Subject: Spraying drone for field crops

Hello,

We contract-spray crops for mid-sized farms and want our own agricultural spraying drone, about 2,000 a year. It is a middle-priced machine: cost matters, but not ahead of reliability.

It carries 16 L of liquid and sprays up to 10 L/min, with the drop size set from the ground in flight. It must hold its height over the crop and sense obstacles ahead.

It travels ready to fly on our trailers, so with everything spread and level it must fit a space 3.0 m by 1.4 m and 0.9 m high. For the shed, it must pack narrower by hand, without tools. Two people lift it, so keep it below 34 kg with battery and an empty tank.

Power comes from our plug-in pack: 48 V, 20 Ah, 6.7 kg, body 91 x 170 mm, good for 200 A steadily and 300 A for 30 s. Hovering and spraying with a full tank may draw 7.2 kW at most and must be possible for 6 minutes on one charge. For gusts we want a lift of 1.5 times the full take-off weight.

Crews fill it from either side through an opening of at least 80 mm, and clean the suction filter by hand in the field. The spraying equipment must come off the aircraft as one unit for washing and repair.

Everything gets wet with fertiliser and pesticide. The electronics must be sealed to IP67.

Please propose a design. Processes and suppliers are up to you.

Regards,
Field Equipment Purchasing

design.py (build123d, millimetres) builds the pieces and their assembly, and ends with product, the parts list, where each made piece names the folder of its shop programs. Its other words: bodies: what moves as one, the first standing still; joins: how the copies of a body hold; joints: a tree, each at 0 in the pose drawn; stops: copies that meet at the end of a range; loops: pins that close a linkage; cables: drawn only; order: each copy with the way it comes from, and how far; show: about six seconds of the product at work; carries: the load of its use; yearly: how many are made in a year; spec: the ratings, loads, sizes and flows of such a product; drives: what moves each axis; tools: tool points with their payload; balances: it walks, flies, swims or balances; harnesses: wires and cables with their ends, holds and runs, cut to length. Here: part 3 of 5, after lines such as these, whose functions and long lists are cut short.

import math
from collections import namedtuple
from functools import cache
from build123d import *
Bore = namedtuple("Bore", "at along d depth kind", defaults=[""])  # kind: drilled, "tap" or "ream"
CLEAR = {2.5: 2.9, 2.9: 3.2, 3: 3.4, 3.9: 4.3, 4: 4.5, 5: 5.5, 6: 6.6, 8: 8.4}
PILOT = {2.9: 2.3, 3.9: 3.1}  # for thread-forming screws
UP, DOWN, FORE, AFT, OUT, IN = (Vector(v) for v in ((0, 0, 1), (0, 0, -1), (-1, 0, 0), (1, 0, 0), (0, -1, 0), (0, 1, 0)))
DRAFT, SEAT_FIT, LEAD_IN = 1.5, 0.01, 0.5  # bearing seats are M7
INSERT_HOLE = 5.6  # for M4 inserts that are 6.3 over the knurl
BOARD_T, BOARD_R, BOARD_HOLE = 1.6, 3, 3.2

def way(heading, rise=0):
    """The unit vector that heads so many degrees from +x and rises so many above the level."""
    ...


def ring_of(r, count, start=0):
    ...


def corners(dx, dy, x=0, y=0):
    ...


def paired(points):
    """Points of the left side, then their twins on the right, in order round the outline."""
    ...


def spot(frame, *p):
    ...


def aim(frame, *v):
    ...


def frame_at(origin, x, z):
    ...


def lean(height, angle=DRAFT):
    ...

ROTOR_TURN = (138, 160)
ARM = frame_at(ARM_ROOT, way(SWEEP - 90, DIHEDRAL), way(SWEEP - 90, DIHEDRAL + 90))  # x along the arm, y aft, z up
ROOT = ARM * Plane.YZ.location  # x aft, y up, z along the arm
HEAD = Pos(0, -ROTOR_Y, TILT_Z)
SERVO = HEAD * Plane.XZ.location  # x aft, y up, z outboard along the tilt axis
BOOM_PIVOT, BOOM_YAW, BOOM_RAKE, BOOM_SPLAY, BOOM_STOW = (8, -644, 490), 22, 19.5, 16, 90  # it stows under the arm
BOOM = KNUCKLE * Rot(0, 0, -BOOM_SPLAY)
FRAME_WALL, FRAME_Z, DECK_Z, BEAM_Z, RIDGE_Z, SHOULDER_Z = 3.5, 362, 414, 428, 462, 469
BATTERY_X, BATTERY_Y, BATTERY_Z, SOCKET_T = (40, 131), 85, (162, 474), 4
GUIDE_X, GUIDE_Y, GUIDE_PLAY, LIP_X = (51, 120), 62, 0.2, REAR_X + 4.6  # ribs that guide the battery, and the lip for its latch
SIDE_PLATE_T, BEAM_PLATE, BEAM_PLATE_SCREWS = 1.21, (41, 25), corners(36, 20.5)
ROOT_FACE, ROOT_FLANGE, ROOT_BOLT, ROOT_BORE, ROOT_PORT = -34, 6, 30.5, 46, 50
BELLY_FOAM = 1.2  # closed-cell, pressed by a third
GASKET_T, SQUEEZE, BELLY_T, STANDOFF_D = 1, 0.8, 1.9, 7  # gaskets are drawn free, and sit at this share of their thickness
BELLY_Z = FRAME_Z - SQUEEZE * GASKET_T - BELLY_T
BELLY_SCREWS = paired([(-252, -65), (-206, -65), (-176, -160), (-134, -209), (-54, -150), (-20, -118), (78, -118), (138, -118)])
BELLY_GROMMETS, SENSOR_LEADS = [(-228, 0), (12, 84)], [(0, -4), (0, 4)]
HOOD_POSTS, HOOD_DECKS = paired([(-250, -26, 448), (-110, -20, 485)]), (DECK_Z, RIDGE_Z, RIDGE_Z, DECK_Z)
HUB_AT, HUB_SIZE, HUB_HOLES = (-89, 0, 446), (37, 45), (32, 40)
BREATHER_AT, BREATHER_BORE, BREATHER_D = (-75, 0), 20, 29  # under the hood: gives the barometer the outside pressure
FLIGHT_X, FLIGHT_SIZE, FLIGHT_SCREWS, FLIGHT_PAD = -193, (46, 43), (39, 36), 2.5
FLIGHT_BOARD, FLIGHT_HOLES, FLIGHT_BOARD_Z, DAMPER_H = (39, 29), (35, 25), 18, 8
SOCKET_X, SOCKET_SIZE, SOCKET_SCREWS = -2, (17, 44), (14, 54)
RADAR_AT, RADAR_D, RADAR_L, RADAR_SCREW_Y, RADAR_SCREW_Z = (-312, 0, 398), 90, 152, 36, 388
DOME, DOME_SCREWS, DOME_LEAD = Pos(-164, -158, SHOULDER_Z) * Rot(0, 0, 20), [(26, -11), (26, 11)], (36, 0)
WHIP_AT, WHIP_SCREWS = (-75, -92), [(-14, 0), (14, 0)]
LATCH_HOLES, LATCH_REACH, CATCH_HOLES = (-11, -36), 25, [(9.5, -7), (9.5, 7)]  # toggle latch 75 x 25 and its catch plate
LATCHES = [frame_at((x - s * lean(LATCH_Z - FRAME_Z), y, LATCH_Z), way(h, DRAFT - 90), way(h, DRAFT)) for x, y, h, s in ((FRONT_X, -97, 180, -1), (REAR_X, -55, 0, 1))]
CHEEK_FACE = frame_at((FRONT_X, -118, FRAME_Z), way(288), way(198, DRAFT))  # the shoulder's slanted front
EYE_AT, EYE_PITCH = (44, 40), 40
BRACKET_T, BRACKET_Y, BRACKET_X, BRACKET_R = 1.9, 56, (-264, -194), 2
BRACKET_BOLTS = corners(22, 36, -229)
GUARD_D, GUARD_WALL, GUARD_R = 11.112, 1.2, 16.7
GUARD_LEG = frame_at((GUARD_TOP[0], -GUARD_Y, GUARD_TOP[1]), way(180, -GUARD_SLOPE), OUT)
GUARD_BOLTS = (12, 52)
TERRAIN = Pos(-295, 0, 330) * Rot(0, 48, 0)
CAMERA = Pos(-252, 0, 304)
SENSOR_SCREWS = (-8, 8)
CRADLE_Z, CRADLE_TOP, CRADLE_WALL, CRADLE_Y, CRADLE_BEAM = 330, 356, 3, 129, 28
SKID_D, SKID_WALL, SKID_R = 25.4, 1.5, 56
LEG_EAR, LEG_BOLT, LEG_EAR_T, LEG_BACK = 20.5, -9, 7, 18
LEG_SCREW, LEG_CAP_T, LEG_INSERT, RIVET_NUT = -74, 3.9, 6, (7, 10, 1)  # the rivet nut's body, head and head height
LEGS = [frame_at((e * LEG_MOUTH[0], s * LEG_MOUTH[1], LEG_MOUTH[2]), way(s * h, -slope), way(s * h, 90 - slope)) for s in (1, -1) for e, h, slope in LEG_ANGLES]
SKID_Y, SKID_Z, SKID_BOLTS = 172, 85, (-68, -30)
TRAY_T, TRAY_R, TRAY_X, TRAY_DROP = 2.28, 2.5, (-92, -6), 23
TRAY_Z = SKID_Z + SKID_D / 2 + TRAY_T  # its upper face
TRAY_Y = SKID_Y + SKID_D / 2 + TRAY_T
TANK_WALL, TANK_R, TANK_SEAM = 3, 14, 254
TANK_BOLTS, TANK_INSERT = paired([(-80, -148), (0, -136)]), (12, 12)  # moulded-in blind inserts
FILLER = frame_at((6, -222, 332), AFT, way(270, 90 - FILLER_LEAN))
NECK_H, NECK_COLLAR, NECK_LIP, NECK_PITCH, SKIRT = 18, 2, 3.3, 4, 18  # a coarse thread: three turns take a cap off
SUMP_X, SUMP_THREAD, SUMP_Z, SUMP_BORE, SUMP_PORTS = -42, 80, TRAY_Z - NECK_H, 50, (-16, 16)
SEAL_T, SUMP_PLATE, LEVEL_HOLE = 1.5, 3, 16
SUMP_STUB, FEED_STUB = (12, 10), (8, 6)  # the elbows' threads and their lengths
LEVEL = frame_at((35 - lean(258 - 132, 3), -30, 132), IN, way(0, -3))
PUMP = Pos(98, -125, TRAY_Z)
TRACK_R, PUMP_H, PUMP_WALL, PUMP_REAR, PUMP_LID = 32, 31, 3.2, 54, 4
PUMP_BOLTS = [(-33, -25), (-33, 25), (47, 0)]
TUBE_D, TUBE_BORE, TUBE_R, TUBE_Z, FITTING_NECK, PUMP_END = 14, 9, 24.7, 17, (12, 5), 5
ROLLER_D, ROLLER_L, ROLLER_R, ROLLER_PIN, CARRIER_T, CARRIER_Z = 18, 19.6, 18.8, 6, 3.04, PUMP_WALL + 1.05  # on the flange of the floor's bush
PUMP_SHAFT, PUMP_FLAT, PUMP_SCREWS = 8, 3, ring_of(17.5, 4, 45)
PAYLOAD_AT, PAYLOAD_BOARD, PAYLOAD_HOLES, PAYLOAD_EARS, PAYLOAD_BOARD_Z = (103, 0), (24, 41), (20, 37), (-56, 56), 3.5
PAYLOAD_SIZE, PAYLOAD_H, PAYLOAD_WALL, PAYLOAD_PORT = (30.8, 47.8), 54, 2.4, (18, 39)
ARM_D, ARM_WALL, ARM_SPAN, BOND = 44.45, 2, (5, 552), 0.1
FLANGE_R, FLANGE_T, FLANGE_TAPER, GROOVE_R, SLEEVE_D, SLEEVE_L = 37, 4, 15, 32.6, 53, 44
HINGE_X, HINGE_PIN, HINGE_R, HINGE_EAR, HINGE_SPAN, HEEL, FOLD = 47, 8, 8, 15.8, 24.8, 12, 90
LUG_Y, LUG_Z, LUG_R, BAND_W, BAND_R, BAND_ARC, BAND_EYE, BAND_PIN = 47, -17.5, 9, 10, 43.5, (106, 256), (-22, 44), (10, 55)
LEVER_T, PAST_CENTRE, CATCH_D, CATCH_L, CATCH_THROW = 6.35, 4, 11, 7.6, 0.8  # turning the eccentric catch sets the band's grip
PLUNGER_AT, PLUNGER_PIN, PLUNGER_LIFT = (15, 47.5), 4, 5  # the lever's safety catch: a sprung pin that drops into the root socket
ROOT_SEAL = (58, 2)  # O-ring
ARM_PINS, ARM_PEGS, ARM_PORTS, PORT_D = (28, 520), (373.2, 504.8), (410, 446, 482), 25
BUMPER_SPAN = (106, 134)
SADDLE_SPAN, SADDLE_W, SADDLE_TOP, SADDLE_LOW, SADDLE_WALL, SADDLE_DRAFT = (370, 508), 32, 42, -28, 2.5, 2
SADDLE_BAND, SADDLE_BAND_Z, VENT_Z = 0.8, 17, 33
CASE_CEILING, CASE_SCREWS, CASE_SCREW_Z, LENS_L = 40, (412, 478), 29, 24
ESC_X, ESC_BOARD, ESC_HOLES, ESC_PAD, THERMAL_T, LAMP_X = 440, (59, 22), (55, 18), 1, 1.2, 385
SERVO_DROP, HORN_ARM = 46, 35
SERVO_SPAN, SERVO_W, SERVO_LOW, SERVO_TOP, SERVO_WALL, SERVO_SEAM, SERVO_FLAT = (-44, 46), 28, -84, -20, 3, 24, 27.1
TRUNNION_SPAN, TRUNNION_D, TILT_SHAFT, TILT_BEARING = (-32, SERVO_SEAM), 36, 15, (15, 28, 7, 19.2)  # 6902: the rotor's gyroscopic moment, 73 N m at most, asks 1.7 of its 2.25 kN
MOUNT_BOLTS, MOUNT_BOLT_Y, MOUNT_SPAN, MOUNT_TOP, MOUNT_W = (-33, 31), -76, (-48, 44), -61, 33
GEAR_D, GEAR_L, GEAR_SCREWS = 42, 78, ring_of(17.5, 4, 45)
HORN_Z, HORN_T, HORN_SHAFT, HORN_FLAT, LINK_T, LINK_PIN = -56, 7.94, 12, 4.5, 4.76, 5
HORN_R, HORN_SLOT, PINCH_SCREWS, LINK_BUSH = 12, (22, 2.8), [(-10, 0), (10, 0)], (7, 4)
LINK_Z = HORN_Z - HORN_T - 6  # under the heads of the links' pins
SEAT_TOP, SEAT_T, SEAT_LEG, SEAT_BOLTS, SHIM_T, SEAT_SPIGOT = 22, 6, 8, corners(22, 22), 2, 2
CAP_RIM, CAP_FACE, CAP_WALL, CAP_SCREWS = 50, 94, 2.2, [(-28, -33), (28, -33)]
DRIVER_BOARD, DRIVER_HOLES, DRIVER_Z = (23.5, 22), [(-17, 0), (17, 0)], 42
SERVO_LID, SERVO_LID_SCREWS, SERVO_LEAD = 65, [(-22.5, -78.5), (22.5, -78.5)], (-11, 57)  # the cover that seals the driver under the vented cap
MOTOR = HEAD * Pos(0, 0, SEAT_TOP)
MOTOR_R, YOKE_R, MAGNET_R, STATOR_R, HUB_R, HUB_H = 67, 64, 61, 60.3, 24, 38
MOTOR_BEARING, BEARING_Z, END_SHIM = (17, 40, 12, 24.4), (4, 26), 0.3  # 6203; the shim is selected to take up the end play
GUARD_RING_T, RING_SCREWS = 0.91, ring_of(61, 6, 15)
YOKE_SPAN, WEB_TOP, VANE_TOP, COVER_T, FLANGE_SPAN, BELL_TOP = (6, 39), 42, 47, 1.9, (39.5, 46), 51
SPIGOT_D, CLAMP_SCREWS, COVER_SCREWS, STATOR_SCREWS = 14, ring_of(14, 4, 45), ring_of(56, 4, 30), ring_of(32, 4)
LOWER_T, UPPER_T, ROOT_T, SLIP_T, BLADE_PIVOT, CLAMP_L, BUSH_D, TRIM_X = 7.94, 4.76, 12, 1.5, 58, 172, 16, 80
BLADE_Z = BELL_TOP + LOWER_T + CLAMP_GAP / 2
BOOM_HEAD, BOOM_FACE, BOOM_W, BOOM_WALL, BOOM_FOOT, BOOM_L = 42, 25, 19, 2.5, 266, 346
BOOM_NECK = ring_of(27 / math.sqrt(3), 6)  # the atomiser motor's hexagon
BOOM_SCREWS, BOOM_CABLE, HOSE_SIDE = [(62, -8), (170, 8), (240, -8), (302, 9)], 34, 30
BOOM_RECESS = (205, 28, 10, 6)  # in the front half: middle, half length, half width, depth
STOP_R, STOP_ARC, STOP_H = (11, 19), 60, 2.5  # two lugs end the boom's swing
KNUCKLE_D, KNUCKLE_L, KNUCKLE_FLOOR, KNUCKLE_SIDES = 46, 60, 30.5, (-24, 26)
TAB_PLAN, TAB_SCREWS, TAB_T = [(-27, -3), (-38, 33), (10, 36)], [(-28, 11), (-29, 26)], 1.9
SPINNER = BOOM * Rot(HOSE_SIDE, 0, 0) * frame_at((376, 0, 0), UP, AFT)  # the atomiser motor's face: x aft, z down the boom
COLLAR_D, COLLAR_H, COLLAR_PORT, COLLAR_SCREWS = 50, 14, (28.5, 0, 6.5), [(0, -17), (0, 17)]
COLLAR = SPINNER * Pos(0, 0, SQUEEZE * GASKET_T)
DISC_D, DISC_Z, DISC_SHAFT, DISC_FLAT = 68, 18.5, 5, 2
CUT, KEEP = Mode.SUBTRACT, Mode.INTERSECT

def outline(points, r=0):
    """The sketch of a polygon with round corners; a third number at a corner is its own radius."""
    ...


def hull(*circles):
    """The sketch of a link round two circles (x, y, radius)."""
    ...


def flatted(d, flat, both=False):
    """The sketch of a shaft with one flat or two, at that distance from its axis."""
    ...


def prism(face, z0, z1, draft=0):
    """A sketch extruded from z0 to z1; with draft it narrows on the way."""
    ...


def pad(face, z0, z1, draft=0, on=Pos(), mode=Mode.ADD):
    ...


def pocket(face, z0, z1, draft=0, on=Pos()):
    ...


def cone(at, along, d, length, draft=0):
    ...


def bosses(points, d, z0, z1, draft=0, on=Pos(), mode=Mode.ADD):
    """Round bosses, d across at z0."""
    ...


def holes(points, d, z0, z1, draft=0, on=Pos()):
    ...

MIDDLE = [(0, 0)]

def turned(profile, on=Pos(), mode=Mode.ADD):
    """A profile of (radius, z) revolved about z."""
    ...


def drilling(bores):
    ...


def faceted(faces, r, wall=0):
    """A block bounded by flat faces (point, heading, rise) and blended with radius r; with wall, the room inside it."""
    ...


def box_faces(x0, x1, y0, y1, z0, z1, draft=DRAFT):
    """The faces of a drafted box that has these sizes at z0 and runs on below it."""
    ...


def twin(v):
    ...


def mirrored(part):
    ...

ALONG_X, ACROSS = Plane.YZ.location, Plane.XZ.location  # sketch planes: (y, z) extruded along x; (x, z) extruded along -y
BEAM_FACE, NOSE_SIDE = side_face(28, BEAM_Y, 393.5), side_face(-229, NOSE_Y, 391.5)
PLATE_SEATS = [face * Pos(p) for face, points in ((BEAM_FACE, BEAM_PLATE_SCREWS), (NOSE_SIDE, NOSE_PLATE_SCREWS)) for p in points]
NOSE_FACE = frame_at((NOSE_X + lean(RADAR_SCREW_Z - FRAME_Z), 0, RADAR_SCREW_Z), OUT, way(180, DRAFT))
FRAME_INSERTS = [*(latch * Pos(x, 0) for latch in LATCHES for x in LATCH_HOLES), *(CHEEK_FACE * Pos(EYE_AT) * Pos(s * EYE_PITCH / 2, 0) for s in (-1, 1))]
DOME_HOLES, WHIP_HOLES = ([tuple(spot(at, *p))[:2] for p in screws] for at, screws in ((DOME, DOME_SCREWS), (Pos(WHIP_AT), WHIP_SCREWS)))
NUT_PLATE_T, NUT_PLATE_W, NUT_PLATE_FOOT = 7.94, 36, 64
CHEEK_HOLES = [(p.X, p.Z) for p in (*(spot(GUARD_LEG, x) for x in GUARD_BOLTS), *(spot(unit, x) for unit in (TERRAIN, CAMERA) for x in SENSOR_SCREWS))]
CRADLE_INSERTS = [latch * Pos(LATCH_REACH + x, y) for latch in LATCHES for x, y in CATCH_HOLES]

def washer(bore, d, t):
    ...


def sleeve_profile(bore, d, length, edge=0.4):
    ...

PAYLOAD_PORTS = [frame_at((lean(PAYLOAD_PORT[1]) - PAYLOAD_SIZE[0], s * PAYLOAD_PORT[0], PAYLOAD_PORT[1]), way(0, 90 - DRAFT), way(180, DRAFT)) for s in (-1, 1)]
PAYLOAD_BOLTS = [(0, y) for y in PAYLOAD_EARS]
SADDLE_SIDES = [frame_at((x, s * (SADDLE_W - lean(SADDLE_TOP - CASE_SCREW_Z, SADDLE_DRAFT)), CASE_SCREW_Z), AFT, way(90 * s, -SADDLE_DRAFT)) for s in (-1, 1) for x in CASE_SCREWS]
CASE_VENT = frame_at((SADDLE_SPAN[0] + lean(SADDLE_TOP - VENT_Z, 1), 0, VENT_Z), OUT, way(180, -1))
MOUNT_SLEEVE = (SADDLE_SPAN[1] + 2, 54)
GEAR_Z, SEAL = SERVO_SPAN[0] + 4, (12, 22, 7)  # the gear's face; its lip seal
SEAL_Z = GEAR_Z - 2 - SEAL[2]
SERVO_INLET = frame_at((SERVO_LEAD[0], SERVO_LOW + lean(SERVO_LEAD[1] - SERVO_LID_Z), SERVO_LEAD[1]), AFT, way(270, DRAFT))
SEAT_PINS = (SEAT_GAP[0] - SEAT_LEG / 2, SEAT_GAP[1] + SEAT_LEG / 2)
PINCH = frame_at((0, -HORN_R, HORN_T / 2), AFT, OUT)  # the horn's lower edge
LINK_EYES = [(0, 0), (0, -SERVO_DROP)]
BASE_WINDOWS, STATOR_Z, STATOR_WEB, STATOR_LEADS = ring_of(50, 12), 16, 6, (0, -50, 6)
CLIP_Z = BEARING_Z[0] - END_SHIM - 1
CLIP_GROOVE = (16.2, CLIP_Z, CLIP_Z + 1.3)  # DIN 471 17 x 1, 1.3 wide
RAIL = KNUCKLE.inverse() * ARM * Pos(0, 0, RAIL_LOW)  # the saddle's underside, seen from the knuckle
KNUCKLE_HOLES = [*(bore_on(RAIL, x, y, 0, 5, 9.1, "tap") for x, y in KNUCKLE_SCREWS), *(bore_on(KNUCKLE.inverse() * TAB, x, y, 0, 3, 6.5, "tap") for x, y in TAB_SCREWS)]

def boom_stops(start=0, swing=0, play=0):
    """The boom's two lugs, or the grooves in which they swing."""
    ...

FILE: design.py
@cache
def make_left_boom_bracket(machined=True):
    (y0, y1), face, clear, screw = KNUCKLE_SIDES, -BOOM_FACE, -BOOM_HEAD / 2 - 2, KNUCKLE_HOLES[0]
    with BuildPart() as bracket:
        pad(outline([(-70, y0), (clear, y0), *paired([(clear, -12.5), (-19, -10.5)]), (clear, y1), (-70, y1)]), face, -KNUCKLE_L, DRAFT)
        split(bisect_by=Plane((-20, 0, -49), z_dir=way(0, 90 - BOOM_RAKE)))
        pad(outline([(-70, y0), (clear, y0), (clear, y1), (-70, y1)]), face, 8, DRAFT)
        split(bisect_by=Plane(RAIL), keep=Keep.BOTTOM)
        for s, edge in ((-1, y0 + 4.2), (1, y1 - 3)):  # cored from the hidden face, beside a rib for the screws
            rib = [(x, screw.at.Y + (x - screw.at.X) * screw.along.Y / screw.along.X + half * s) for x, half in ((-58, 3.8), (-32, 3.8), (clear - 2.6, 1.5))]
            add(prism(outline([*rib, (clear - 2.6, edge), (-58, edge)], 2), 9, -60, 1).split(Plane((-20, 0, -45), z_dir=way(0, 90 - BOOM_RAKE))), mode=CUT)
        bosses(MIDDLE, KNUCKLE_D, face, -KNUCKLE_L, 1)
        pad(outline(corners(1, 3.1, KNUCKLE_D / 2 - 1)), face, face - 2.9)  # land of the gate
        holes(MIDDLE, KNUCKLE_D - 6, -KNUCKLE_L, -KNUCKLE_FLOOR, DRAFT)
        holes(MIDDLE, 8.6, -KNUCKLE_FLOOR, face, 2)
        add(boom_stops(-BOOM_SPLAY, BOOM_STOW, 0.3), mode=CUT)
        if machined:
            drilling(KNUCKLE_HOLES)
    return bracket.part


def make_right_boom_bracket(machined=True):
    return mirrored(make_left_boom_bracket(machined))


def make_knuckle_guard():
    with BuildPart() as tab:
        pad(outline(TAB_PLAN, 1.5), 0, TAB_T)
        holes(TAB_SCREWS, CLEAR[2.9], 0, TAB_T)
    return tab.part


def boom_stem(wall):
    return faceted(box_faces(-8, BOOM_FOOT + 40, -BOOM_W, BOOM_W, 0, BOOM_FACE - 1), 13, wall)


@cache
def boom_shell(post):
    """Half of the boom, above its parting."""
    def blocks(wall):
        foot = faceted([*box_faces(BOOM_FOOT - 12, 400, -24, 24, 0, 28), ((BOOM_FOOT, 0, 22), 180, 65)], 19, wall)
        return [cone((0, 0, -1), UP, BOOM_HEAD - 2 * wall, BOOM_FACE + 1 - 1.6 * wall, DRAFT), boom_stem(wall), foot.split(Plane((BOOM_L - 1.2 * wall, 0, 0), z_dir=way(0, 1)), Keep.BOTTOM)]

    with BuildPart() as shell:
        for block in blocks(0):
            add(block)
        split(bisect_by=Plane.XY)
        for room in blocks(BOOM_WALL):
            add(room.cut(*(cone((*p, 0), UP, post, 40, -0.6) for p in BOOM_SCREWS)), mode=CUT)
        bosses(MIDDLE, 20, BOOM_FACE - 1, BOOM_FACE - 5, 3)
        pocket(outline(BOOM_NECK), BOOM_L - 8, BOOM_L + 1, on=ALONG_X)
        pad(outline(corners(1, 2.1, 1 - BOOM_HEAD / 2)), 0, 2.1)  # land of the gate
    return shell.part


def make_boom_front():
    with BuildPart() as half:
        add(boom_shell(6).mirror(Plane.XY))
        add(boom_stops())
        x, dx, dy, deep = BOOM_RECESS
        floor = 1 - BOOM_FACE + deep
        add(prism(outline(corners(dx + 2, dy + 2, x), 5), floor + BOOM_WALL, -BOOM_FACE, -3) & boom_stem(1).mirror(Plane.XY))
        pocket(outline(corners(dx, dy, x), 3), -BOOM_FACE, floor, 3)
        for x in (-sum(STOP_R) / 2, sum(STOP_R) / 2):
            pocket(hull((0.97 * x, -3.5, 1.6), (0.97 * x, 3.5, 1.6)), 5 - BOOM_FACE, 1 - BOOM_FACE, DRAFT)
        holes(MIDDLE, 8.3, 5 - BOOM_FACE, -BOOM_FACE, 0.6)
        holes(BOOM_SCREWS, PILOT[2.9] + 0.1, 0, -14, 0.6)
    return half.part


def make_boom_rear():
    with BuildPart() as half:
        add(boom_shell(9.6))
        holes(BOOM_SCREWS, 6.6, 30, 3, 0.6)
        holes(BOOM_SCREWS, CLEAR[2.9], 0, 4)
        holes([(BOOM_CABLE, 0)], 8, 15, 30, DRAFT)
    return half.part


COLLAR_HOLES = [Bore(COLLAR_PORT, FORE, 8, 11, "tap")]


def make_feed_collar(machined=True):  # leads the liquid round the shaft to the middle of the disc
    r = COLLAR_D / 2
    with BuildPart() as collar:
        turned([(0, 0), (r, 0), (r - 0.4, COLLAR_H - 1, 2), (9, COLLAR_H), (8.6, COLLAR_H + 1.5), (0, COLLAR_H + 1.5)])
        pad(outline(corners(6, 7, COLLAR_PORT[0] - 5.9), 2), 0, COLLAR_H - 1, 1)
        turned([(0, 0), (r - 2.5, 0), (r - 2.8, COLLAR_H - 3.4, 1), (7, COLLAR_H - 2.2), (6.8, COLLAR_H + 2), (0, COLLAR_H + 2)], mode=CUT)
        bosses(COLLAR_SCREWS, 9.4, COLLAR_H - 2, 0, 1)
        holes(COLLAR_SCREWS, 6.4, COLLAR_H + 1, 8, 1)
        holes(COLLAR_SCREWS, CLEAR[3], 0, 9)
        if machined:
            drilling(COLLAR_HOLES)
    return collar.part


def make_collar_gasket():
    with BuildPart() as gasket:
        bosses(MIDDLE, COLLAR_D - 1, 0, GASKET_T)
        holes(MIDDLE, 22, 0, GASKET_T)
        holes(COLLAR_SCREWS, CLEAR[3], 0, GASKET_T)
    return gasket.part


def make_spray_disc():
    r = DISC_D / 2
    with BuildPart() as disc:
        turned([(0, -8), (4.2, -8), (4.4, 0, 1), (r - 8, 0), (r, -1.5), (r - 0.1, 0), (r - 8, 2), (0, 2)])
        with PolarLocations(0, 24):  # ribs: the liquid runs out between them
            add(prism(outline(corners(10, 0.6, r - 11)), 0.2, -2, 2))
        pocket(flatted(DISC_SHAFT + 0.05, DISC_FLAT + 0.02), -8, 0)
        holes(MIDDLE, CLEAR[2.5], -1, 2)
    return disc.part


# Bought units
SOCKET_FACE, SOCKET_STUDS, STUD_L = DECK_Z - 10, [(SOCKET_X - 9, -32), (SOCKET_X + 9, -32)], 9


def make_battery_case():
    with BuildPart() as case:
        pad(outline(corners((BATTERY_X[1] - BATTERY_X[0]) / 2, BATTERY_Y, sum(BATTERY_X) / 2), 6), BATTERY_Z[0], BEAM_Z)
        with Locations(*((x, s * BATTERY_Y, z) for x in (62, 84, 106) for s in (-1, 1) for z in range(196, 330, 16))):
            Box(9, 12, 7, mode=CUT)
    return case.part


def make_battery_head():
    top, tab, catch = BATTERY_Z[1], LIP_X + 0.3, BELLY_Z - 0.1
    with BuildPart() as head:
        pad(outline(corners(86, 100, 52), 10), BEAM_Z, top, 4)
        chamfer(head.edges().group_by(Axis.Z)[-1], 4)
        pad(outline([(-62, top - 2), (-52, top + 30, 8), (52, top + 30, 8), (62, top - 2), (49, top - 2), (43, top + 19, 4), (-43, top + 19, 4), (-49, top - 2)]), 74, 98, on=ALONG_X)  # handle
        pad(outline([(130, 450), (tab + 6, 450, 3), (tab + 6, catch - 9), (tab + 0.3, catch - 9), (tab - 3.3, catch - 1), (tab - 3.3, catch), (tab, catch), (tab, 438), (130, 438)]), -14, 14, on=ACROSS)  # latch: 3 deep, 20 N to open
        pocket(outline(corners(11.2, 37.2, SOCKET_X), 3), BEAM_Z, BEAM_Z + 22)  # its contacts float, so the frame's ribs take all side load
    return head.part


def make_battery_socket():
    with BuildPart() as socket:
        pad(outline(corners(SOCKET_SCREWS[0] + 9, SOCKET_SCREWS[1] + 7, SOCKET_X), 5), DECK_Z, DECK_Z + 2 * SOCKET_T)
        pad(outline(corners(*SOCKET_SIZE, SOCKET_X), 4), SOCKET_FACE, BEAM_Z)
        pad(outline(corners(10, 36, SOCKET_X), 3), BEAM_Z, BEAM_Z + 21)
        chamfer(socket.edges().group_by(Axis.Z)[-1], 2)
        holes(corners(*SOCKET_SCREWS, SOCKET_X), 4, DECK_Z, DECK_Z + 2 * SOCKET_T)
        bosses(paired(SOCKET_STUDS), 5, SOCKET_FACE, SOCKET_FACE - STUD_L)
    return socket.part

RADAR_FOOT = Pos(RADAR_AT).inverse() * NOSE_FACE


def make_nose_radar():
    r, half = RADAR_D / 2, RADAR_L / 2
    with BuildPart() as radar:
        turned([(0, -half - 1), (r - 5, -half), (r, -half, 3), *((r - deep, s * (half - 9) + z) for s in (-1, 1) for deep, z in ((0, -0.4), (0.6, -0.4), (0.6, 0.4), (0, 0.4))), (r, half, 3), (r - 5, half), (0, half + 1)], ACROSS)  # a seam at each end cap
        pad(outline(corners(48, 15), 5), 0, 16, on=RADAR_FOOT)
        holes([(s * RADAR_SCREW_Y, 0) for s in (-1, 1)], 4, 0, 10, on=RADAR_FOOT)
    return radar.part


SENSOR_Y = BRACKET_Y - BRACKET_T


def sensor_box(dx, dz):
    pad(outline(corners(dx, dz), 3), -SENSOR_Y, SENSOR_Y, on=ACROSS)
    for s in (-1, 1):
        holes([(x, 0) for x in SENSOR_SCREWS], 4, s * SENSOR_Y, s * (SENSOR_Y - 9), on=ACROSS)


def make_terrain_radar():
    with BuildPart() as radar:
        sensor_box(19, 8)
        pad(outline(corners(22, 50), 4), -7, -14, 8)
    return radar.part


def make_ground_camera():
    with BuildPart() as camera:
        sensor_box(15, 9)
        with GridLocations(1, 8, 1, 5), Locations((0, -32, -11), (0, 32, -11)):
            Box(26, 2, 6)
        bosses(MIDDLE, 20, -8, -18, 4)
    return camera.part


def make_satellite_antenna():
    with BuildPart() as antenna:
        turned([(0, 0), (19.5, 0), (19.5, 3.5), (22, 3.5), (22, 8.5, 1.5), (16, 10), (14.5, 48, 2), (0, 48)])
        pad(outline([(0, -19), (42, -16), (42, 16), (0, 19)], 6), 0, 8)
        holes(DOME_SCREWS, 4, 0, 7)
    return antenna.part


def make_radio_antenna():
    with BuildPart() as antenna:
        pad(outline(corners(19, 9), 6), 0, 8)
        pad(outline(corners(10.5, 6), 4.5), 8, 82, 1.6)
        holes(WHIP_SCREWS, 4, 0, 7)
    return antenna.part


def make_strap_eye():
    with BuildPart() as eye:
        pad(outline([(-17, 0), (-13, 9, 3), (13, 9, 3), (17, 0), (14, 0), (11, 6, 1), (-11, 6, 1), (-14, 0)]), -2, 2, on=ACROSS)
        feet = [(s * EYE_PITCH / 2, 0) for s in (-1, 1)]
        bosses(feet, 10, 0, 1.5)
        holes(feet, 8, 1.5, 9)
        holes(feet, CLEAR[3.9], 0, 2)
    return eye.part


LATCH_PIVOT, LATCH_BAIL = (0, 8.4), (-7, 6)


def make_latch_base():
    with BuildPart() as base:
        pad(outline([(-42, -7.1, 4), (5, -7.1), (5, 7.1), (-42, 7.1, 4)]), 0, 1.2)
        for y in (-7.1, 5.9):
            pad(outline([(-5, 0), (5, 0), (5, 13.4, 4.9), (-5, 13.4, 4.9)]), y, y + 1.2, on=ACROSS)
        bosses([LATCH_PIVOT], 3, -9.2, 9.2, on=ACROSS)
        holes([(x, 0) for x in LATCH_HOLES], CLEAR[3.9], 0, 2)
    return base.part


def make_latch_lever():
    with BuildPart() as lever:
        pad(outline([(6.6, 1.8, 6), (6.6, 15, 6), (-40, 15), (-47, 17.4), (-47, 16.2), (-40, 13.8), (-34, 12.6), (-10, 2.5, 3)]), -8.5, 8.5, on=ACROSS)
        pocket(outline([(-50, 0), (8, 0), (8, 16), (0, 16), (0, 13.8), (-50, 13.8)]), -7.3, 7.3, on=ACROSS)
        holes([(x, 0) for x in LATCH_HOLES], 7.8, 10, 20)
        holes([LATCH_PIVOT, LATCH_BAIL], 3.1, -9, 9, on=ACROSS)
    return lever.part


def make_latch_bail():
    (x, z), end = LATCH_BAIL, LATCH_REACH + 1.5
    with BuildPart() as bail:
        with BuildLine():
            path = FilletPolyline(*paired([(x, -7.3, z), (x, -11, z), (end, -11, z)]), radius=2)
        with BuildSketch(Plane((x, -7.3, z), z_dir=OUT)):
            Circle(1.5)
        sweep(path=path)
    return bail.part


def make_catch_plate():
    with BuildPart() as plate:
        pad(outline(corners(7.5, 12.5, 7.5), 1.8), 0, 1.2)
        pad(outline([(1, 0), (-1.2, 0, 1), (-1.2, 12.4, 4), (3, 12.4), (3, 11.2), (0, 11.2, 2.8), (0, 1.2), (1, 1.2)]), -6.25, 6.25, on=ACROSS)
        holes(CATCH_HOLES, CLEAR[3.9], 0, 2)
    return plate.part


PLUNGER_H = 13


def make_plunger_body():
    with BuildPart() as body:
        bosses(MIDDLE, 6, 0, -6)
        pad(outline(ring_of(8 / math.sqrt(3), 6)), 0, PLUNGER_H)
        holes(MIDDLE, PLUNGER_PIN + 0.06, -6, PLUNGER_H)
        holes(MIDDLE, 5.6, 1, 3 + PLUNGER_LIFT)
    return body.part


def make_plunger_pin():
    r, tip = PLUNGER_PIN / 2, -LEVER_T - PLUNGER_LIFT
    with BuildPart() as pin:
        turned([(0, tip), (r - 0.5, tip), (r, tip + 0.5), (r, 1), (2.7, 1), (2.7, 3), (r, 3), (r, PLUNGER_H), (4, PLUNGER_H), (4, PLUNGER_H + 3), (6, PLUNGER_H + 5), (6, PLUNGER_H + 9, 1.5), (0, PLUNGER_H + 9)])
    return pin.part


def make_stator():  # 36 wound teeth
    bore, web = HUB_R + 0.025, STATOR_Z + STATOR_WEB
    with BuildPart() as stator:
        turned([(bore, STATOR_Z), (38, STATOR_Z), (38, 11), (43, 11), (43, 32), (38, 32), (38, web), (HUB_R + 3, web), (HUB_R + 3, 36), (bore, 36)])
        holes(STATOR_SCREWS, CLEAR[4], STATOR_Z, web)
        with Locations((0, 0, 21.5)):
            with PolarLocations(50, 36):
                Box(15, 6.8, 31)
            with PolarLocations(STATOR_R - 1.6, 36):
                Box(2.8, 8.6, 21)
    return stator.part


def make_magnet_ring():  # 42 magnets
    with BuildPart() as ring:
        turned([(YOKE_R, YOKE_SPAN[0]), (MOTOR_R, YOKE_SPAN[0]), (MOTOR_R, YOKE_SPAN[1]), (YOKE_R, YOKE_SPAN[1])])
        with Locations((0, 0, 21.5)), PolarLocations(MAGNET_R + 1.6, 42):
            Box(3.2, 7.4, 23)
    return ring.part


def make_servo_gear():
    with BuildPart() as gear:
        r = GEAR_D / 2
        turned([(HORN_SHAFT / 2 + 0.05, -2), (SEAL[1] / 2 - 0.03, -2), (SEAL[1] / 2 - 0.03, 0), (r, 0), (r, 46), (r - 0.8, 46), (r - 0.8, 48), (r, 48), (r, GEAR_L), (0, GEAR_L), (0, 16), (HORN_SHAFT / 2 + 0.05, 16)])
        holes(GEAR_SCREWS, 4, 0, 9)
        bosses(DRIVER_HOLES, 6, GEAR_L, DRIVER_Z - GEAR_Z)
        holes(DRIVER_HOLES, 3, DRIVER_Z - GEAR_Z, DRIVER_Z - GEAR_Z - 7)
    return gear.part


def make_servo_output():
    end = HORN_Z - HORN_T + 0.3
    with BuildPart() as shaft:
        bosses(MIDDLE, HORN_SHAFT, GEAR_Z + 15.9, HORN_Z)
        pad(flatted(HORN_SHAFT, HORN_FLAT, True), HORN_Z, end)
        holes(MIDDLE, 5, end, end + 12)
    return shaft.part


PUMP_MOTOR_Z, PUMP_MOTOR_H = PUMP_H + PUMP_LID + 2, 74
PUMP_GLAND = (-12, 0, PUMP_MOTOR_H + 20)


def make_pump_motor():
    with BuildPart() as motor:
        turned([(PUMP_SHAFT / 2 + 0.05, -2), (11, -2), (11, 0), (35, 0), (35, 15), (36.5, 15), (36.5, 21, 1), (25, 23), (25, 28), (23.5, 28), (23.5, 58), (24.5, 58), (24.5, PUMP_MOTOR_H, 2), (0, PUMP_MOTOR_H), (0, 12), (PUMP_SHAFT / 2 + 0.05, 12)])
        bosses([PUMP_GLAND], 13, PUMP_MOTOR_H, PUMP_GLAND[2], 3)  # cable gland
        holes(PUMP_SCREWS, 4, 0, 8)
    return motor.part


def make_pump_shaft():  # the flat's shoulder holds the rotor down, and the pilot runs in the floor's bush
    low, r = CARRIER_Z - PUMP_MOTOR_Z, PUMP_FLAT - 0.02
    with BuildPart() as shaft:
        turned([(0, low - 3.8), (r - 0.6, low - 3.8), (r, low - 3.2), (r, low + 0.1), (PUMP_SHAFT / 2, low + 0.7), (PUMP_SHAFT / 2, 11.9), (0, 11.9)])
        pocket(outline(corners(4, 2, 0, PUMP_FLAT + 2)), low, low + 26.2)
    return shaft.part


def make_pump_bush():
    with BuildPart() as bush:
        turned([(PUMP_FLAT + 0.04, -3), (3.7, -3), (4.02, -2.6), (4.02, 0), (6, 0), (6, 1), (PUMP_FLAT + 0.04, 1)])
    return bush.part


TUBE_END = PUMP_REAR - 7.5


def make_pump_tube():
    with BuildPart() as tube:
        with BuildLine() as path:
            Line((TUBE_END, -TUBE_R), (0, -TUBE_R))
            ThreePointArc((0, -TUBE_R), (-TUBE_R, 0), (0, TUBE_R))
            Line((0, TUBE_R), (TUBE_END, TUBE_R))
        with BuildSketch(Plane((TUBE_END, -TUBE_R, 0), z_dir=FORE)):
            Circle(TUBE_D / 2)
            Circle(TUBE_BORE / 2, mode=CUT)
        sweep(path=path.line)
    return tube.part


FITTING_L, FITTING_BARB = 22, 19


def make_pump_fitting():
    collar, wall = TUBE_END - PUMP_REAR, -PUMP_END - 0.35
    with BuildPart() as fitting:
        turned([(0, -FITTING_BARB), (4.3, -FITTING_BARB), (5.3, -14), (4.8, -14), (4.8, collar), (6.6, collar), (6.6, wall), (4.8, wall), (4.8, 0), (8, 0), (8, 3), (11, 3), (11, 18, 2), (6, 18), (6, FITTING_L), (0, FITTING_L)])
        pad(flatted(*FITTING_NECK, True), wall, 0, on=Rot(0, 0, 90))
        with PolarLocations(11, 10):
            add(cone((0, 0, 3), UP, 2.4, 13))
        holes(MIDDLE, 6.5, -FITTING_BARB, FITTING_L)
    return fitting.part


ELBOW_TIP = (20, 0, 7)


def hose_elbow(d, length):  # the barb is drawn with the hose's end on it
    with BuildPart() as elbow:
        turned([(0, -length), (d / 2, -length), (d / 2, 0), (d / 2 + 2.3, 0), (d / 2 + 2.3, 13, 2), (0, 13)])
        add(cone((0, 0, ELBOW_TIP[2]), AFT, 10, ELBOW_TIP[0]))
        holes(MIDDLE, 0.55 * d, -length, 10.5)
        add(cone((0, 0, ELBOW_TIP[2]), AFT, 5.8, ELBOW_TIP[0]), mode=CUT)
    return elbow.part


SPINNER_TOP = -58


def make_atomiser_motor():
    neck = BOOM_L - (BOOM.inverse() * SPINNER).position.X
    with BuildPart() as motor:
        turned([(0, SPINNER_TOP), (17, SPINNER_TOP, 2), (17, neck - 3.4), (13, neck - 3.4), (13, neck), (26, neck), (26, neck + 5), (24, neck + 6), (24, 0), (DISC_SHAFT / 2 + 0.05, 0), (DISC_SHAFT / 2 + 0.05, -20), (0, -20)])
        pad(outline(BOOM_NECK), neck - 3.4, neck)
        holes(COLLAR_SCREWS, 3, 0, -8)
    return motor.part


def make_atomiser_shaft():
    with BuildPart() as shaft:
        bosses(MIDDLE, DISC_SHAFT, -19.9, DISC_Z - 8.2)
        pad(flatted(DISC_SHAFT, DISC_FLAT), DISC_Z - 8.2, DISC_Z)
        holes(MIDDLE, 2.5, DISC_Z, DISC_Z - 8)
    return shaft.part


def make_level_sensor():
    with BuildPart() as sensor:
        turned([(0, -30), (5, -30), (5, -11), (6.4, -TANK_WALL - 2.4), (6, -TANK_WALL - 2.1), (6, 2), (10, 2), (10, 8, 1), (0, 8)])
    return sensor.part


def make_tank_insert():  # its knurl and groove are left out
    r, deep = TANK_INSERT[0] / 2, TANK_INSERT[1]
    with BuildPart() as insert:
        turned([(3, 0), (r, 0), (r - lean(deep), deep, 1), (0, deep), (0, deep - 2), (3, deep - 2)])
    return insert.part


def make_strainer():
    r = SUMP_BORE / 2
    with BuildPart() as strainer:
        turned([(r - 1, -1), (r + 1.6, -1), (r + 1.6, 0), (r + 0.02, 0), (r + 0.02, TANK_WALL + 0.3), (r + 0.5, TANK_WALL + 0.6), (r - 0.5, 7), (r - 3, 24, 4), (0, 24), (0, 23.4), (r - 3.6, 23.4, 3.4), (r - 1, 4)])
        holes([*MIDDLE, *ring_of(7, 6), *ring_of(14, 12)], 4, 22, 25)
    return strainer.part


def make_case_vent():
    with BuildPart() as vent:
        turned([(0, 0), (1.2, 0), (1.2, -5), (2.5, -5), (2.5, 0), (4, 0), (4, 1), (0, 1)])
        pad(outline(ring_of(8 / math.sqrt(3), 6)), 0.8, 3.5)
    return vent.part


def make_frame_breather():
    with BuildPart() as membrane:
        bosses(MIDDLE, BREATHER_D, 0, 0.3)
    return membrane.part


def make_tank_vent():
    with BuildPart() as vent:
        turned([(1, -3), (3.6, -3), (4.8, -0.1), (4.1, 0), (4.1, 2.4), (8, 2.4), (7, 4.6), (1, 5)])
    return vent.part


def grommet(leads, d, hole=20, wall=BELLY_T):
    r = hole / 2
    with BuildPart() as ring:
        turned([(0, -2), (1.16 * r, -2, 1), (1.16 * r, 0), (1.06 * r, 0), (1.06 * r, wall), (r + 2.5, wall), (r + 2.5, wall + 2, 1), (0, wall + 2)])
        holes(leads, d, -2, wall + 2)
    return ring.part


def make_flight_damper():  # keeps the rotors' shaking from the inertial sensor
    with BuildPart() as damper:
        turned([(0, 5), (1.5, 5), (1.5, 0), (4, 0), (4, -1), (3, -DAMPER_H / 2, 4), (4, 1 - DAMPER_H), (4, -DAMPER_H), (1.5, -DAMPER_H), (1.5, 4.5 - DAMPER_H), (0, 4.5 - DAMPER_H)])
    return damper.part


def make_rivet_nut():  # without the bulge that setting gives it
    d, head, high = RIVET_NUT
    with BuildPart() as nut:
        turned([(2.5, -12), (d / 2, -12), (d / 2, 0), (head / 2, 0), (head / 2, high), (2.8, high), (2.8, -6.5), (2.5, -6.5)])
    return nut.part


def make_wall_insert():  # drawn home from behind by a screw, so that its flange takes the pull; the knurl's crests are left out
    r = INSERT_HOLE / 2 + 0.02
    with BuildPart() as insert:
        turned([(2, -2.5), (4.2, -2.5), (4.2, 0), (r, 0), (r, 2.6), (r - 0.3, 2.9), (2, 2.9)])
    return insert.part


BUNG_X, BUNG_POWER, BUNG_BUS = 4, (0, -6), (0, 11)  # at the two mouths of the arm
TIP_BUNG_X, BUNG_PHASES, BUNG_SERVO = ARM_SPAN[1] - BUNG_X, (0, -5), (0, 11)


def bung(bore, *ways):  # closed round the laid wires, then pushed home to its flange; each bundle has one hole, and the slits are left out
    r = bore / 2 + 0.4
    with BuildPart() as plug:
        turned([(0, -6), (r + 1.2, -6), (r + 1.2, -BUNG_X), (r, -BUNG_X), (r, 4), (r - 2, 6), (0, 6)])
        for at, d in ways:
            holes([at], d, -6, 6)
    return plug.part


def make_root_seal():
    with BuildPart() as seal:
        Torus(sum(ROOT_SEAL) / 2, ROOT_SEAL[1] / 2)
    return seal.part


def make_lead_bush():
    with BuildPart() as bush:
        turned([(1.85, -4), (3.5, -4), (3.85, -2.6), (3.85, 0), (5, 0), (5, 1.5), (3, 4), (1.85, 4)])
    return bush.part


def make_rail_plug():  # shuts the saddle's hole that only the other side's bracket uses
    r = CLEAR[5] / 2
    with BuildPart() as plug:
        turned([(0, -4), (r - 0.3, -4), (r + 0.15, -3), (r + 0.15, 0), (4.5, 0), (4.5, 1.5, 0.5), (0, 1.5)])
    return plug.part


def make_boom_spring():  # pressed to 1 high
    with BuildPart() as spring:
        turned([(8, 0), (8, 0.9), (4.1, 1), (4.1, 0.1)])
    return spring.part


def make_circlip():
    with BuildPart() as clip:
        bosses(MIDDLE, 20.8, 0, 1)
        bosses([(-2.8, -10.2), (2.8, -10.2)], 4, 0, 1)
        holes(MIDDLE, CLIP_GROOVE[0], 0, 1)
        pocket(outline(corners(0.8, 6, 0, -10)), 0, 1)
    return clip.part


def bearing_ring(size, inner):
    bore, d, width, land = size
    return washer(bore, land, width) if inner else washer(land + 0.1, d, width)


# Heads: across, high, key
HEADS = {"ISO4762": {2.5: (4.5, 2.5, 2), 3: (5.5, 3, 2.5), 4: (7, 4, 3), 5: (8.5, 5, 4), 6: (10, 6, 5), 8: (13, 8, 6)},
         "ISO7380": {3: (5.7, 1.65, 2), 4: (7.6, 2.2, 2.5), 5: (9.5, 2.75, 3), 6: (10.5, 3.3, 4)},
         "TAPPING": {2.9: (5.5, 2.4, 2), 3.9: (7.4, 3.2, 2.5)}}
LOCK_NUTS = {4: (7, 3.2, 5), 5: (8, 4.7, 6.2), 6: (10, 5.2, 7), 8: (13, 6.8, 9.2)}  # ISO 10511: flats, hexagon's height, height


def screw(name):
    standard, size = name.split()
    d, length = map(float, size.lstrip("M").split("x"))
    across, high, key = HEADS[standard][d]
    with BuildPart() as part:
        turned([(0, -length), (0.38 * d, -length), (d / 2, 0.12 * d - length), (d / 2, 0), (across / 2, 0), (across / 2, high, high * (0.1 if standard == "ISO4762" else 0.75)), (0, high)])
        pocket(outline(ring_of(key / math.sqrt(3), 6)), high, 0.45 * high)
    return part.part


def shoulder_screw(d, length, thread, tail, across, high):
    with BuildPart() as part:
        turned([(0, -length - tail), (thread / 2, -length - tail), (thread / 2, -length), (d / 2 - 0.01, -length), (d / 2 - 0.01, 0), (across / 2, 0), (across / 2, high, 0.5), (0, high)])
        pocket(outline(ring_of(d / 2 / math.sqrt(3), 6)), high, 0.45 * high)
    return part.part


def lock_nut(d):
    flats, body, high = LOCK_NUTS[d]
    with BuildPart() as nut:
        pad(outline(ring_of(flats / math.sqrt(3), 6)), 0, body)
        bosses(MIDDLE, 0.94 * flats, body, high)
        holes(MIDDLE, d, 0, high)
    return nut.part


def make_leg_insert():  # set hot; the knurl's crests are left out
    r = INSERT_HOLE / 2 + 0.02
    with BuildPart() as insert:
        turned([(2, -LEG_INSERT), (r - 0.3, -LEG_INSERT), (r, 1 - LEG_INSERT), (r, 0), (2, 0)])
    return insert.part


def dowel(d, length):
    with BuildPart() as pin:
        turned(sleeve_profile(0, d, length))
    return pin.part


def spring_pin(d, length):  # drawn as it sits
    with BuildPart() as pin:
        turned(sleeve_profile(0.6 * d, d + 0.04, length))
        pocket(outline(corners(0.2, d / 2, 0, d / 2)), 0, length)
    return pin.part


# Places
def opposite(place, even="x", middle=0):
    """The twin place on the right side, for a piece that is its own mirror image along that axis."""
    x, z = (twin(aim(place, *v)) * (-1 if even == name else 1) for name, v in (("x", AFT), ("z", UP)))
    return frame_at(twin(spot(place, 0, 0, 2 * middle)), x, z)


def sides(*places, even="x", middle=0):
    return [*places, *(opposite(place, even, middle) for place in places)]


def pattern(frame, points, turn=Pos()):
    return [frame * Pos(*p[:2]) * turn for p in points]


def rotors(*places):
    return [Pos(motor.position) * Rot(0, 0, turn) * place for motor, turn in zip(sides(MOTOR), ROTOR_TURN) for place in places]


OVER = Rot(180, 0, 0)
LEVER = ROOT * Pos(0, 0, -BAND_W - 0.5 - LEVER_T)
PLUNGER = LEVER * Pos(*PLUNGER_AT, LEVER_T)
FLIGHT = Pos(FLIGHT_X, 0, DECK_Z + FLIGHT_PAD)
PAYLOAD = Pos(*PAYLOAD_AT, TRAY_Z + SQUEEZE * GASKET_T)
SQUEEZED = SQUEEZE * SEAL_T
FILLER_CAP = FILLER * Pos(0, 0, NECK_H + SQUEEZED)
SUMP = Pos(SUMP_X, 0, SUMP_Z - SQUEEZED) * OVER
SUMP_ELBOW = SUMP * Pos(0, SUMP_PORTS[1], SUMP_STUB[1]) * Rot(0, 0, 15)
PUMP_FITTINGS = [PUMP * Pos(PUMP_REAR, y, TUBE_Z) * ALONG_X for y in (-TUBE_R, TUBE_R)]
FEED_ELBOW = COLLAR * frame_at(COLLAR_PORT, DOWN, AFT) * Pos(0, 0, 0.1)
OUTPUT = SERVO * Pos(0, -SERVO_DROP)
TILT_BEARINGS = [SERVO * Pos(0, 0, z) for z in (TRUNNION_SPAN[0], TRUNNION_SPAN[1] - TILT_BEARING[2])]
TILT_LINKS = [SERVO * Pos(x, 0, LINK_Z + 0.12) for x in (-HORN_ARM, HORN_ARM)]
BLADES = [Rot(0, 0, turn) * Pos(BLADE_PIVOT, 0, BLADE_Z) for turn in (0, 180)]
PLACES = {
    # Flight platform
    "Centre frame": [Pos()],
    "Belly gasket": [Pos(0, 0, FRAME_Z - BELLY_FOAM)],
    "Belly plate": [Pos(0, 0, BELLY_Z)],
    "Belly screw": pattern(Pos(0, 0, BELLY_Z), BELLY_SCREWS, OVER),
    "Sensor grommet": [Pos(*BELLY_GROMMETS[0], BELLY_Z)],
    "Payload grommet": [Pos(*BELLY_GROMMETS[1], BELLY_Z)],
    "Beam plate": sides(BEAM_FACE),
    "Nose plate": sides(NOSE_SIDE, even="z", middle=SIDE_PLATE_T / 2),
    "Plate screw": sides(*(seat * Pos(0, 0, SIDE_PLATE_T) for seat in PLATE_SEATS)),
    "Nut plate": sides(ROOT * Pos(0, 0, ROOT_FACE - FRAME_WALL - NUT_PLATE_T)),
    "Root socket": sides(ROOT, even="y"),
    "Root screw": sides(*pattern(ROOT * Pos(0, 0, ROOT_FACE + ROOT_FLANGE), corners(ROOT_BOLT, ROOT_BOLT))),
    "Hinge pin": sides(ROOT * Pos(HINGE_X, HINGE_SPAN) * Rot(-90, 0, 0)),
    "Hinge nut": sides(ROOT * Pos(HINGE_X, HINGE_SPAN - 50) * Rot(90, 0, 0)),
    "Band pin": sides(ROOT * Pos(0, -LUG_Y, ROOT_FACE - FRAME_WALL + BAND_PIN[1])),
    "Catch nut": sides(ROOT * Pos(0, LUG_Y, ROOT_FACE)),
    "Lock catch": sides(ROOT * Pos(0, LUG_Y + CATCH_THROW, LUG_Z)),
    "Lock screw": sides(ROOT * Pos(0, LUG_Y, LUG_Z + CATCH_L)),
    "Lock band": sides(ROOT, even="z"),
    "Lock lever": sides(LEVER, even="z", middle=LEVER_T / 2),
    "Lever screw": sides(ROOT * Pos(*BAND_EYE, BAND_W)),
    "Lever spring": sides(LEVER * Pos(*BAND_EYE, LEVER_T)),
    "Lever nut": sides(LEVER * Pos(BAND_EYE) * OVER),
    "Plunger body": sides(PLUNGER),
    "Plunger pin": sides(PLUNGER),
    "Frame breather": [Pos(*BREATHER_AT, RIDGE_Z)],
    "Hood": [Pos()],
    "Hood screw": [Pos(x, y, z - FRAME_WALL) * OVER for x, y, z in HOOD_POSTS],
    "Flight pad": [Pos(FLIGHT_X, 0, DECK_Z)],
    "Flight case": [FLIGHT],
    "Flight damper": pattern(FLIGHT * Pos(0, 0, FLIGHT_BOARD_Z), corners(*FLIGHT_HOLES)),
    "Flight board": [FLIGHT * Pos(0, 0, FLIGHT_BOARD_Z - DAMPER_H) * OVER],
    "Flight board screw": pattern(FLIGHT * Pos(0, 0, FLIGHT_BOARD_Z - DAMPER_H - BOARD_T), corners(*FLIGHT_HOLES), OVER),
    "Flight case screw": pattern(Pos(FLIGHT_X, 0, DECK_Z - FRAME_WALL), corners(*FLIGHT_SCREWS), OVER),
    "Hub board": [Pos(HUB_AT) * OVER],
    "Hub screw": pattern(Pos(HUB_AT) * Pos(0, 0, -BOARD_T), corners(*HUB_HOLES), OVER),
    "Battery socket": [Pos()],
    "Stud nut": sides(*pattern(Pos(0, 0, SOCKET_FACE - 1), SOCKET_STUDS, OVER)),
    "Socket screw": pattern(Pos(SOCKET_X, 0, DECK_Z - FRAME_WALL), corners(*SOCKET_SCREWS), OVER),
    "Battery case": [Pos()],
    "Battery head": [Pos()],
    "Nose radar": [Pos(RADAR_AT)],
    "Radar screw": sides(NOSE_FACE * Pos(RADAR_SCREW_Y, 0, -FRAME_WALL) * OVER),
    "Satellite antenna": sides(DOME, even="y"),
    "Radio antenna": sides(Pos(*WHIP_AT, SHOULDER_Z)),
    "Antenna screw": sides(*pattern(Pos(0, 0, SHOULDER_Z - FRAME_WALL), DOME_HOLES + WHIP_HOLES, OVER)),
    "Strap eye": sides(CHEEK_FACE * Pos(EYE_AT)),
    "Eye screw": sides(*pattern(CHEEK_FACE * Pos(*EYE_AT, 1.5), [(s * EYE_PITCH / 2, 0) for s in (-1, 1)])),
    "Frame insert": sides(*(seat * Pos(0, 0, -FRAME_WALL) for seat in FRAME_INSERTS)),
    "Sensor bracket": [Pos()],
    "Bracket bolt": pattern(Pos(0, 0, BELLY_Z - BRACKET_T), BRACKET_BOLTS, OVER),
    "Bracket nut": pattern(Pos(0, 0, BELLY_Z + BELLY_T), BRACKET_BOLTS),
    "Terrain radar": [TERRAIN],
    "Ground camera": [CAMERA],
    "Sensor screw": sides(*pattern(ACROSS * Pos(0, 0, BRACKET_Y), CHEEK_HOLES[2:])),
    "Guard": [Pos()],
    "Guard bolt": sides(*(GUARD_LEG * Pos(x, 0, GUARD_D / 2) for x in GUARD_BOLTS)),
    "Guard nut": sides(*(GUARD_LEG * Pos(x, 0, -GUARD_D / 2 - BRACKET_T) * OVER for x in GUARD_BOLTS)),
    "Latch base": sides(*LATCHES, even="y"),
    "Latch lever": sides(*LATCHES, even="y"),
    "Latch bail": sides(*LATCHES, even="y"),
    "Latch screw": sides(*(latch * Pos(x, 0, 1.2) for latch in LATCHES for x in LATCH_HOLES)),
    # Payload module
    "Cradle": [Pos()],
    "Catch plate": sides(*(latch * Pos(LATCH_REACH, 0) for latch in LATCHES), even="y"),
    "Catch screw": sides(*(seat * Pos(0, 0, 1.2) for seat in CRADLE_INSERTS)),
    "Cradle insert": sides(*(seat * Pos(0, 0, -CRADLE_WALL) for seat in CRADLE_INSERTS)),
    "Left skid": [Pos()],
    "Right skid": [Pos()],
    "Leg cap": [leg * OVER for leg in LEGS],
    "Leg bolt": [leg * Pos(LEG_BOLT, y, LEG_EAR_T) for leg in LEGS for y in (-LEG_EAR, LEG_EAR)],
    "Leg insert": [leg * Pos(LEG_BOLT, y, -LEG_INSERT) * OVER for leg in LEGS for y in (-LEG_EAR, LEG_EAR)],
    "Rivet nut": [leg * Pos(LEG_SCREW, 0, SKID_D / 2) for leg in LEGS],
    "Leg screw": [leg * Pos(LEG_SCREW, 0, LEG_BACK) for leg in LEGS],
    "Tank tray": [Pos()],
    "Tray bolt": sides(*(Pos(x, -TRAY_Y, SKID_Z) * ACROSS for x in SKID_BOLTS)),
    "Tray nut": sides(*(Pos(x, SKID_D / 2 - SKID_Y, SKID_Z) * ACROSS * OVER for x in SKID_BOLTS)),
    "Tank": [Pos()],
    "Tank insert": pattern(Pos(0, 0, TRAY_Z), TANK_BOLTS),
    "Tank washer": pattern(Pos(0, 0, TRAY_Z - TRAY_T), TANK_BOLTS, OVER),
    "Tank bolt": pattern(Pos(0, 0, TRAY_Z - TRAY_T - 1.6), TANK_BOLTS, OVER),
    "Sump neck": [Pos(SUMP_X, 0, TRAY_Z) * OVER],
    "Filler neck": sides(FILLER),
    "Filler seal": sides(FILLER * Pos(0, 0, NECK_H)),
    "Filler cap": sides(FILLER_CAP),
    "Tank vent": sides(FILLER_CAP),
    "Strainer": [Pos(SUMP_X, 0, TRAY_Z)],
    "Sump seal": [Pos(SUMP_X, 0, SUMP_Z - SEAL_T)],
    "Sump plate": [SUMP],
    "Sump nut": [SUMP * Pos(0, 0, SUMP_PLATE)],
    "Sump elbow": sides(SUMP_ELBOW, even="y"),
    "Level grommet": [LEVEL * Pos(0, 0, -TANK_WALL)],
    "Level sensor": [LEVEL],
    "Pump case": sides(PUMP, even="y"),
    "Pump bush": sides(PUMP * Pos(0, 0, PUMP_WALL)),
    "Pump lid": sides(PUMP * Pos(0, 0, PUMP_H), even="y"),
    "Pump tube": sides(PUMP * Pos(0, 0, TUBE_Z), even="y"),
    "Pump fitting": sides(*PUMP_FITTINGS),
    "Pump motor": sides(PUMP * Pos(0, 0, PUMP_MOTOR_Z), even="y"),
    "Pump shaft": sides(PUMP * Pos(0, 0, PUMP_MOTOR_Z) * Rot(0, 0, 90)),
    "Pump motor screw": sides(*pattern(PUMP * Pos(0, 0, PUMP_H + 3), PUMP_SCREWS, OVER)),
    "Roller carrier": sides(*(PUMP * Pos(0, 0, z) * Rot(0, 0, 90) for z in (CARRIER_Z, CARRIER_Z + 26 - CARRIER_T))),
    "Roller pin": sides(*pattern(PUMP * Pos(0, 0, CARRIER_Z), ring_of(ROLLER_R, 3, 180))),
    "Pump roller": sides(*pattern(PUMP * Pos(0, 0, CARRIER_Z + 13 - ROLLER_L / 2), ring_of(ROLLER_R, 3, 180))),
    "Pump bolt": sides(*pattern(PUMP * Pos(0, 0, PUMP_H + PUMP_LID - 1), PUMP_BOLTS)),
    "Pump nut": sides(*pattern(PUMP * Pos(0, 0, -TRAY_T), PUMP_BOLTS, OVER)),
    "Payload cover": [PAYLOAD],
    "Payload gasket": [Pos(*PAYLOAD_AT, TRAY_Z)],
    "Cover grommet": [PAYLOAD * port * Pos(0, 0, -PAYLOAD_WALL) for port in PAYLOAD_PORTS],
    "Payload board": [PAYLOAD * Pos(0, 0, PAYLOAD_BOARD_Z)],
    "Payload board screw": pattern(PAYLOAD * Pos(0, 0, PAYLOAD_BOARD_Z), corners(*PAYLOAD_HOLES), OVER),
    "Payload bolt": pattern(PAYLOAD * Pos(0, 0, 3), PAYLOAD_BOLTS),
    "Payload nut": pattern(Pos(*PAYLOAD_AT, TRAY_Z - TRAY_T), PAYLOAD_BOLTS, OVER),
    # Arms
    "Arm socket": sides(ROOT, even="y"),
    "Root seal": sides(ROOT * Pos(0, 0, 0.375 * ROOT_SEAL[1])),
    "Arm tube": sides(ARM, even="y"),
    "Tube screw": sides(ARM * Pos(ARM_PINS[0], -SLEEVE_D / 2 - 2, 0) * ACROSS, ARM * Pos(ARM_PINS[1], MOUNT_SLEEVE[1] / 2 + 0.26, 0) * ACROSS * OVER),
    "Arm bung": sides(ROOT * Pos(0, 0, BUNG_X)),
    "Tip bung": sides(ROOT * Pos(0, 0, TIP_BUNG_X) * Rot(0, 180, 0)),
    "Arm bumper": sides(ROOT * Pos(0, 0, BUMPER_SPAN[0])),
    "Controller saddle": sides(ARM, even="y"),
    "Controller case": sides(ARM, even="y"),

    "Thermal pad": sides(ARM * Pos(ESC_X, 0, CASE_CEILING - THERMAL_T), even="y"),
    "Controller board": sides(ARM * Pos(ESC_X, 0, CASE_CEILING - ESC_PAD) * OVER, even="y"),
    "Controller board screw": sides(*pattern(ARM * Pos(ESC_X, 0, CASE_CEILING - ESC_PAD - BOARD_T), corners(*ESC_HOLES), OVER)),
    "Case screw": sides(*(ARM * side * Pos(0, 0, SADDLE_BAND) for side in SADDLE_SIDES)),
    "Case vent": sides(ARM * CASE_VENT),
    "Lamp lens": sides(ARM * Pos(SADDLE_SPAN[0] + LENS_L / 2 + 0.2, 0, SADDLE_TOP + 2.5), even="y"),
    "Left head mount": [HEAD],
    "Right head mount": [opposite(HEAD, "y")],
    # Tilt drives
    "Servo housing": sides(SERVO),
    "Mount bolt": sides(*(HEAD * Pos(-MOUNT_W - 2.3, -z, MOUNT_BOLT_Y) * Rot(0, -90, 0) for z in MOUNT_BOLTS)),
    "Mount washer": sides(*(HEAD * Pos(s * (MOUNT_W + 0.7), -z, MOUNT_BOLT_Y) * Rot(0, s * 90, 0) for s in (-1, 1) for z in MOUNT_BOLTS)),
    "Mount nut": sides(*(HEAD * Pos(MOUNT_W + 2.3, -z, MOUNT_BOLT_Y) * Rot(0, 90, 0) for z in MOUNT_BOLTS)),
    "Servo gear": sides(OUTPUT * Pos(0, 0, GEAR_Z)),
    "Servo output": sides(OUTPUT),
    "Gear screw": sides(*pattern(OUTPUT * Pos(0, 0, SERVO_SPAN[0]), GEAR_SCREWS, OVER)),
    "Servo seal": sides(OUTPUT * Pos(0, 0, SEAL_Z)),
    "Servo board": sides(OUTPUT * Pos(0, 0, DRIVER_Z)),
    "Servo board screw": sides(*pattern(OUTPUT * Pos(0, 0, DRIVER_Z + BOARD_T), DRIVER_HOLES)),
    "Servo gasket": sides(SERVO * Pos(0, 0, SERVO_SPAN[1])),
    "Servo cover": sides(SERVO),
    "Servo cover screw": sides(*pattern(SERVO * Pos(0, 0, SERVO_LID), SERVO_LID_SCREWS)),
    "Servo bush": [servo * SERVO_INLET for servo in sides(SERVO)],
    "Head cap": sides(SERVO),
    "Cap screw": sides(*pattern(SERVO * Pos(0, 0, CAP_RIM + 3), CAP_SCREWS)),
    "Tilt bearing outer": sides(*TILT_BEARINGS),
    "Tilt bearing inner": sides(*TILT_BEARINGS),
    "Tilt shim": sides(*(SERVO * Pos(0, 0, z) for z in (TRUNNION_SPAN[0] - SHIM_T, TRUNNION_SPAN[1]))),
    "Tilt shaft": sides(SERVO),
    "Motor seat": sides(HEAD),
    "Seat pin": sides(*(HEAD * Pos(-12, y, 0) * ALONG_X for y in SEAT_PINS)),
    "Horn": sides(OUTPUT * Pos(0, 0, HORN_Z - HORN_T)),
    "Rocker": sides(SERVO * Pos(0, 0, HORN_Z - HORN_T)),
    "Horn pinch screw": sides(*pattern(OUTPUT * Pos(0, 0, HORN_Z - HORN_T) * PINCH, PINCH_SCREWS)),
    "Rocker pinch screw": sides(*pattern(SERVO * Pos(0, 0, HORN_Z - HORN_T) * PINCH, PINCH_SCREWS)),
    "Horn washer": sides(OUTPUT * Pos(0, 0, HORN_Z - HORN_T) * OVER),
    "Horn screw": sides(OUTPUT * Pos(0, 0, HORN_Z - HORN_T - 1) * OVER),
    "Rocker washer": sides(SERVO * Pos(0, 0, HORN_Z - HORN_T) * OVER),
    "Rocker screw": sides(SERVO * Pos(0, 0, HORN_Z - HORN_T - 1) * OVER),
    "Tilt link": sides(*TILT_LINKS),
    "Link bush": sides(*(place for link in TILT_LINKS for place in pattern(link * Pos(0, 0, (LINK_T - LINK_BUSH[1]) / 2), LINK_EYES))),
    "Horn thrust washer": sides(*(OUTPUT * Pos(x, 0, HORN_Z - HORN_T) * OVER for x in (-HORN_ARM, HORN_ARM))),
    "Horn pin": sides(*(OUTPUT * Pos(x, 0, LINK_Z) * OVER for x in (-HORN_ARM, HORN_ARM))),
    "Rocker thrust washer": sides(*(SERVO * Pos(x, 0, HORN_Z - HORN_T) * OVER for x in (-HORN_ARM, HORN_ARM))),
    "Rocker pin": sides(*(SERVO * Pos(x, 0, LINK_Z) * OVER for x in (-HORN_ARM, HORN_ARM))),
    # Motors and rotors
    "Motor base": sides(MOTOR),
    "Seat bolt": sides(*pattern(MOTOR * Pos(0, 0, -SEAT_T), SEAT_BOLTS, OVER)),
    "Motor grommet": sides(MOTOR * Pos(*STATOR_LEADS[:2], 3) * OVER),
    "Guard ring": sides(MOTOR * Pos(0, 0, -GUARD_RING_T)),
    "Guard ring screw": [place for motor in sides(MOTOR) for place in pattern(motor * Pos(0, 0, -GUARD_RING_T), RING_SCREWS, OVER)],
    "Stator": sides(MOTOR),
    "Stator screw": sides(*pattern(MOTOR * Pos(0, 0, STATOR_Z + STATOR_WEB), STATOR_SCREWS)),
    "Magnet ring": rotors(Pos()),
    "Motor bearing outer": sides(*(MOTOR * Pos(0, 0, z) for z in BEARING_Z)),
    "Motor bearing inner": sides(*(MOTOR * Pos(0, 0, z) for z in BEARING_Z)),
    "Bearing spacer": sides(MOTOR * Pos(0, 0, BEARING_Z[0] + MOTOR_BEARING[2])),
    "Motor shaft": rotors(Pos()),
    "Motor shim": sides(MOTOR * Pos(0, 0, BEARING_Z[0] - END_SHIM)),
    "Circlip": rotors(Pos(0, 0, CLIP_Z)),
    "Motor bell": rotors(Pos()),
    "Cooling cover": rotors(Pos(0, 0, VANE_TOP)),
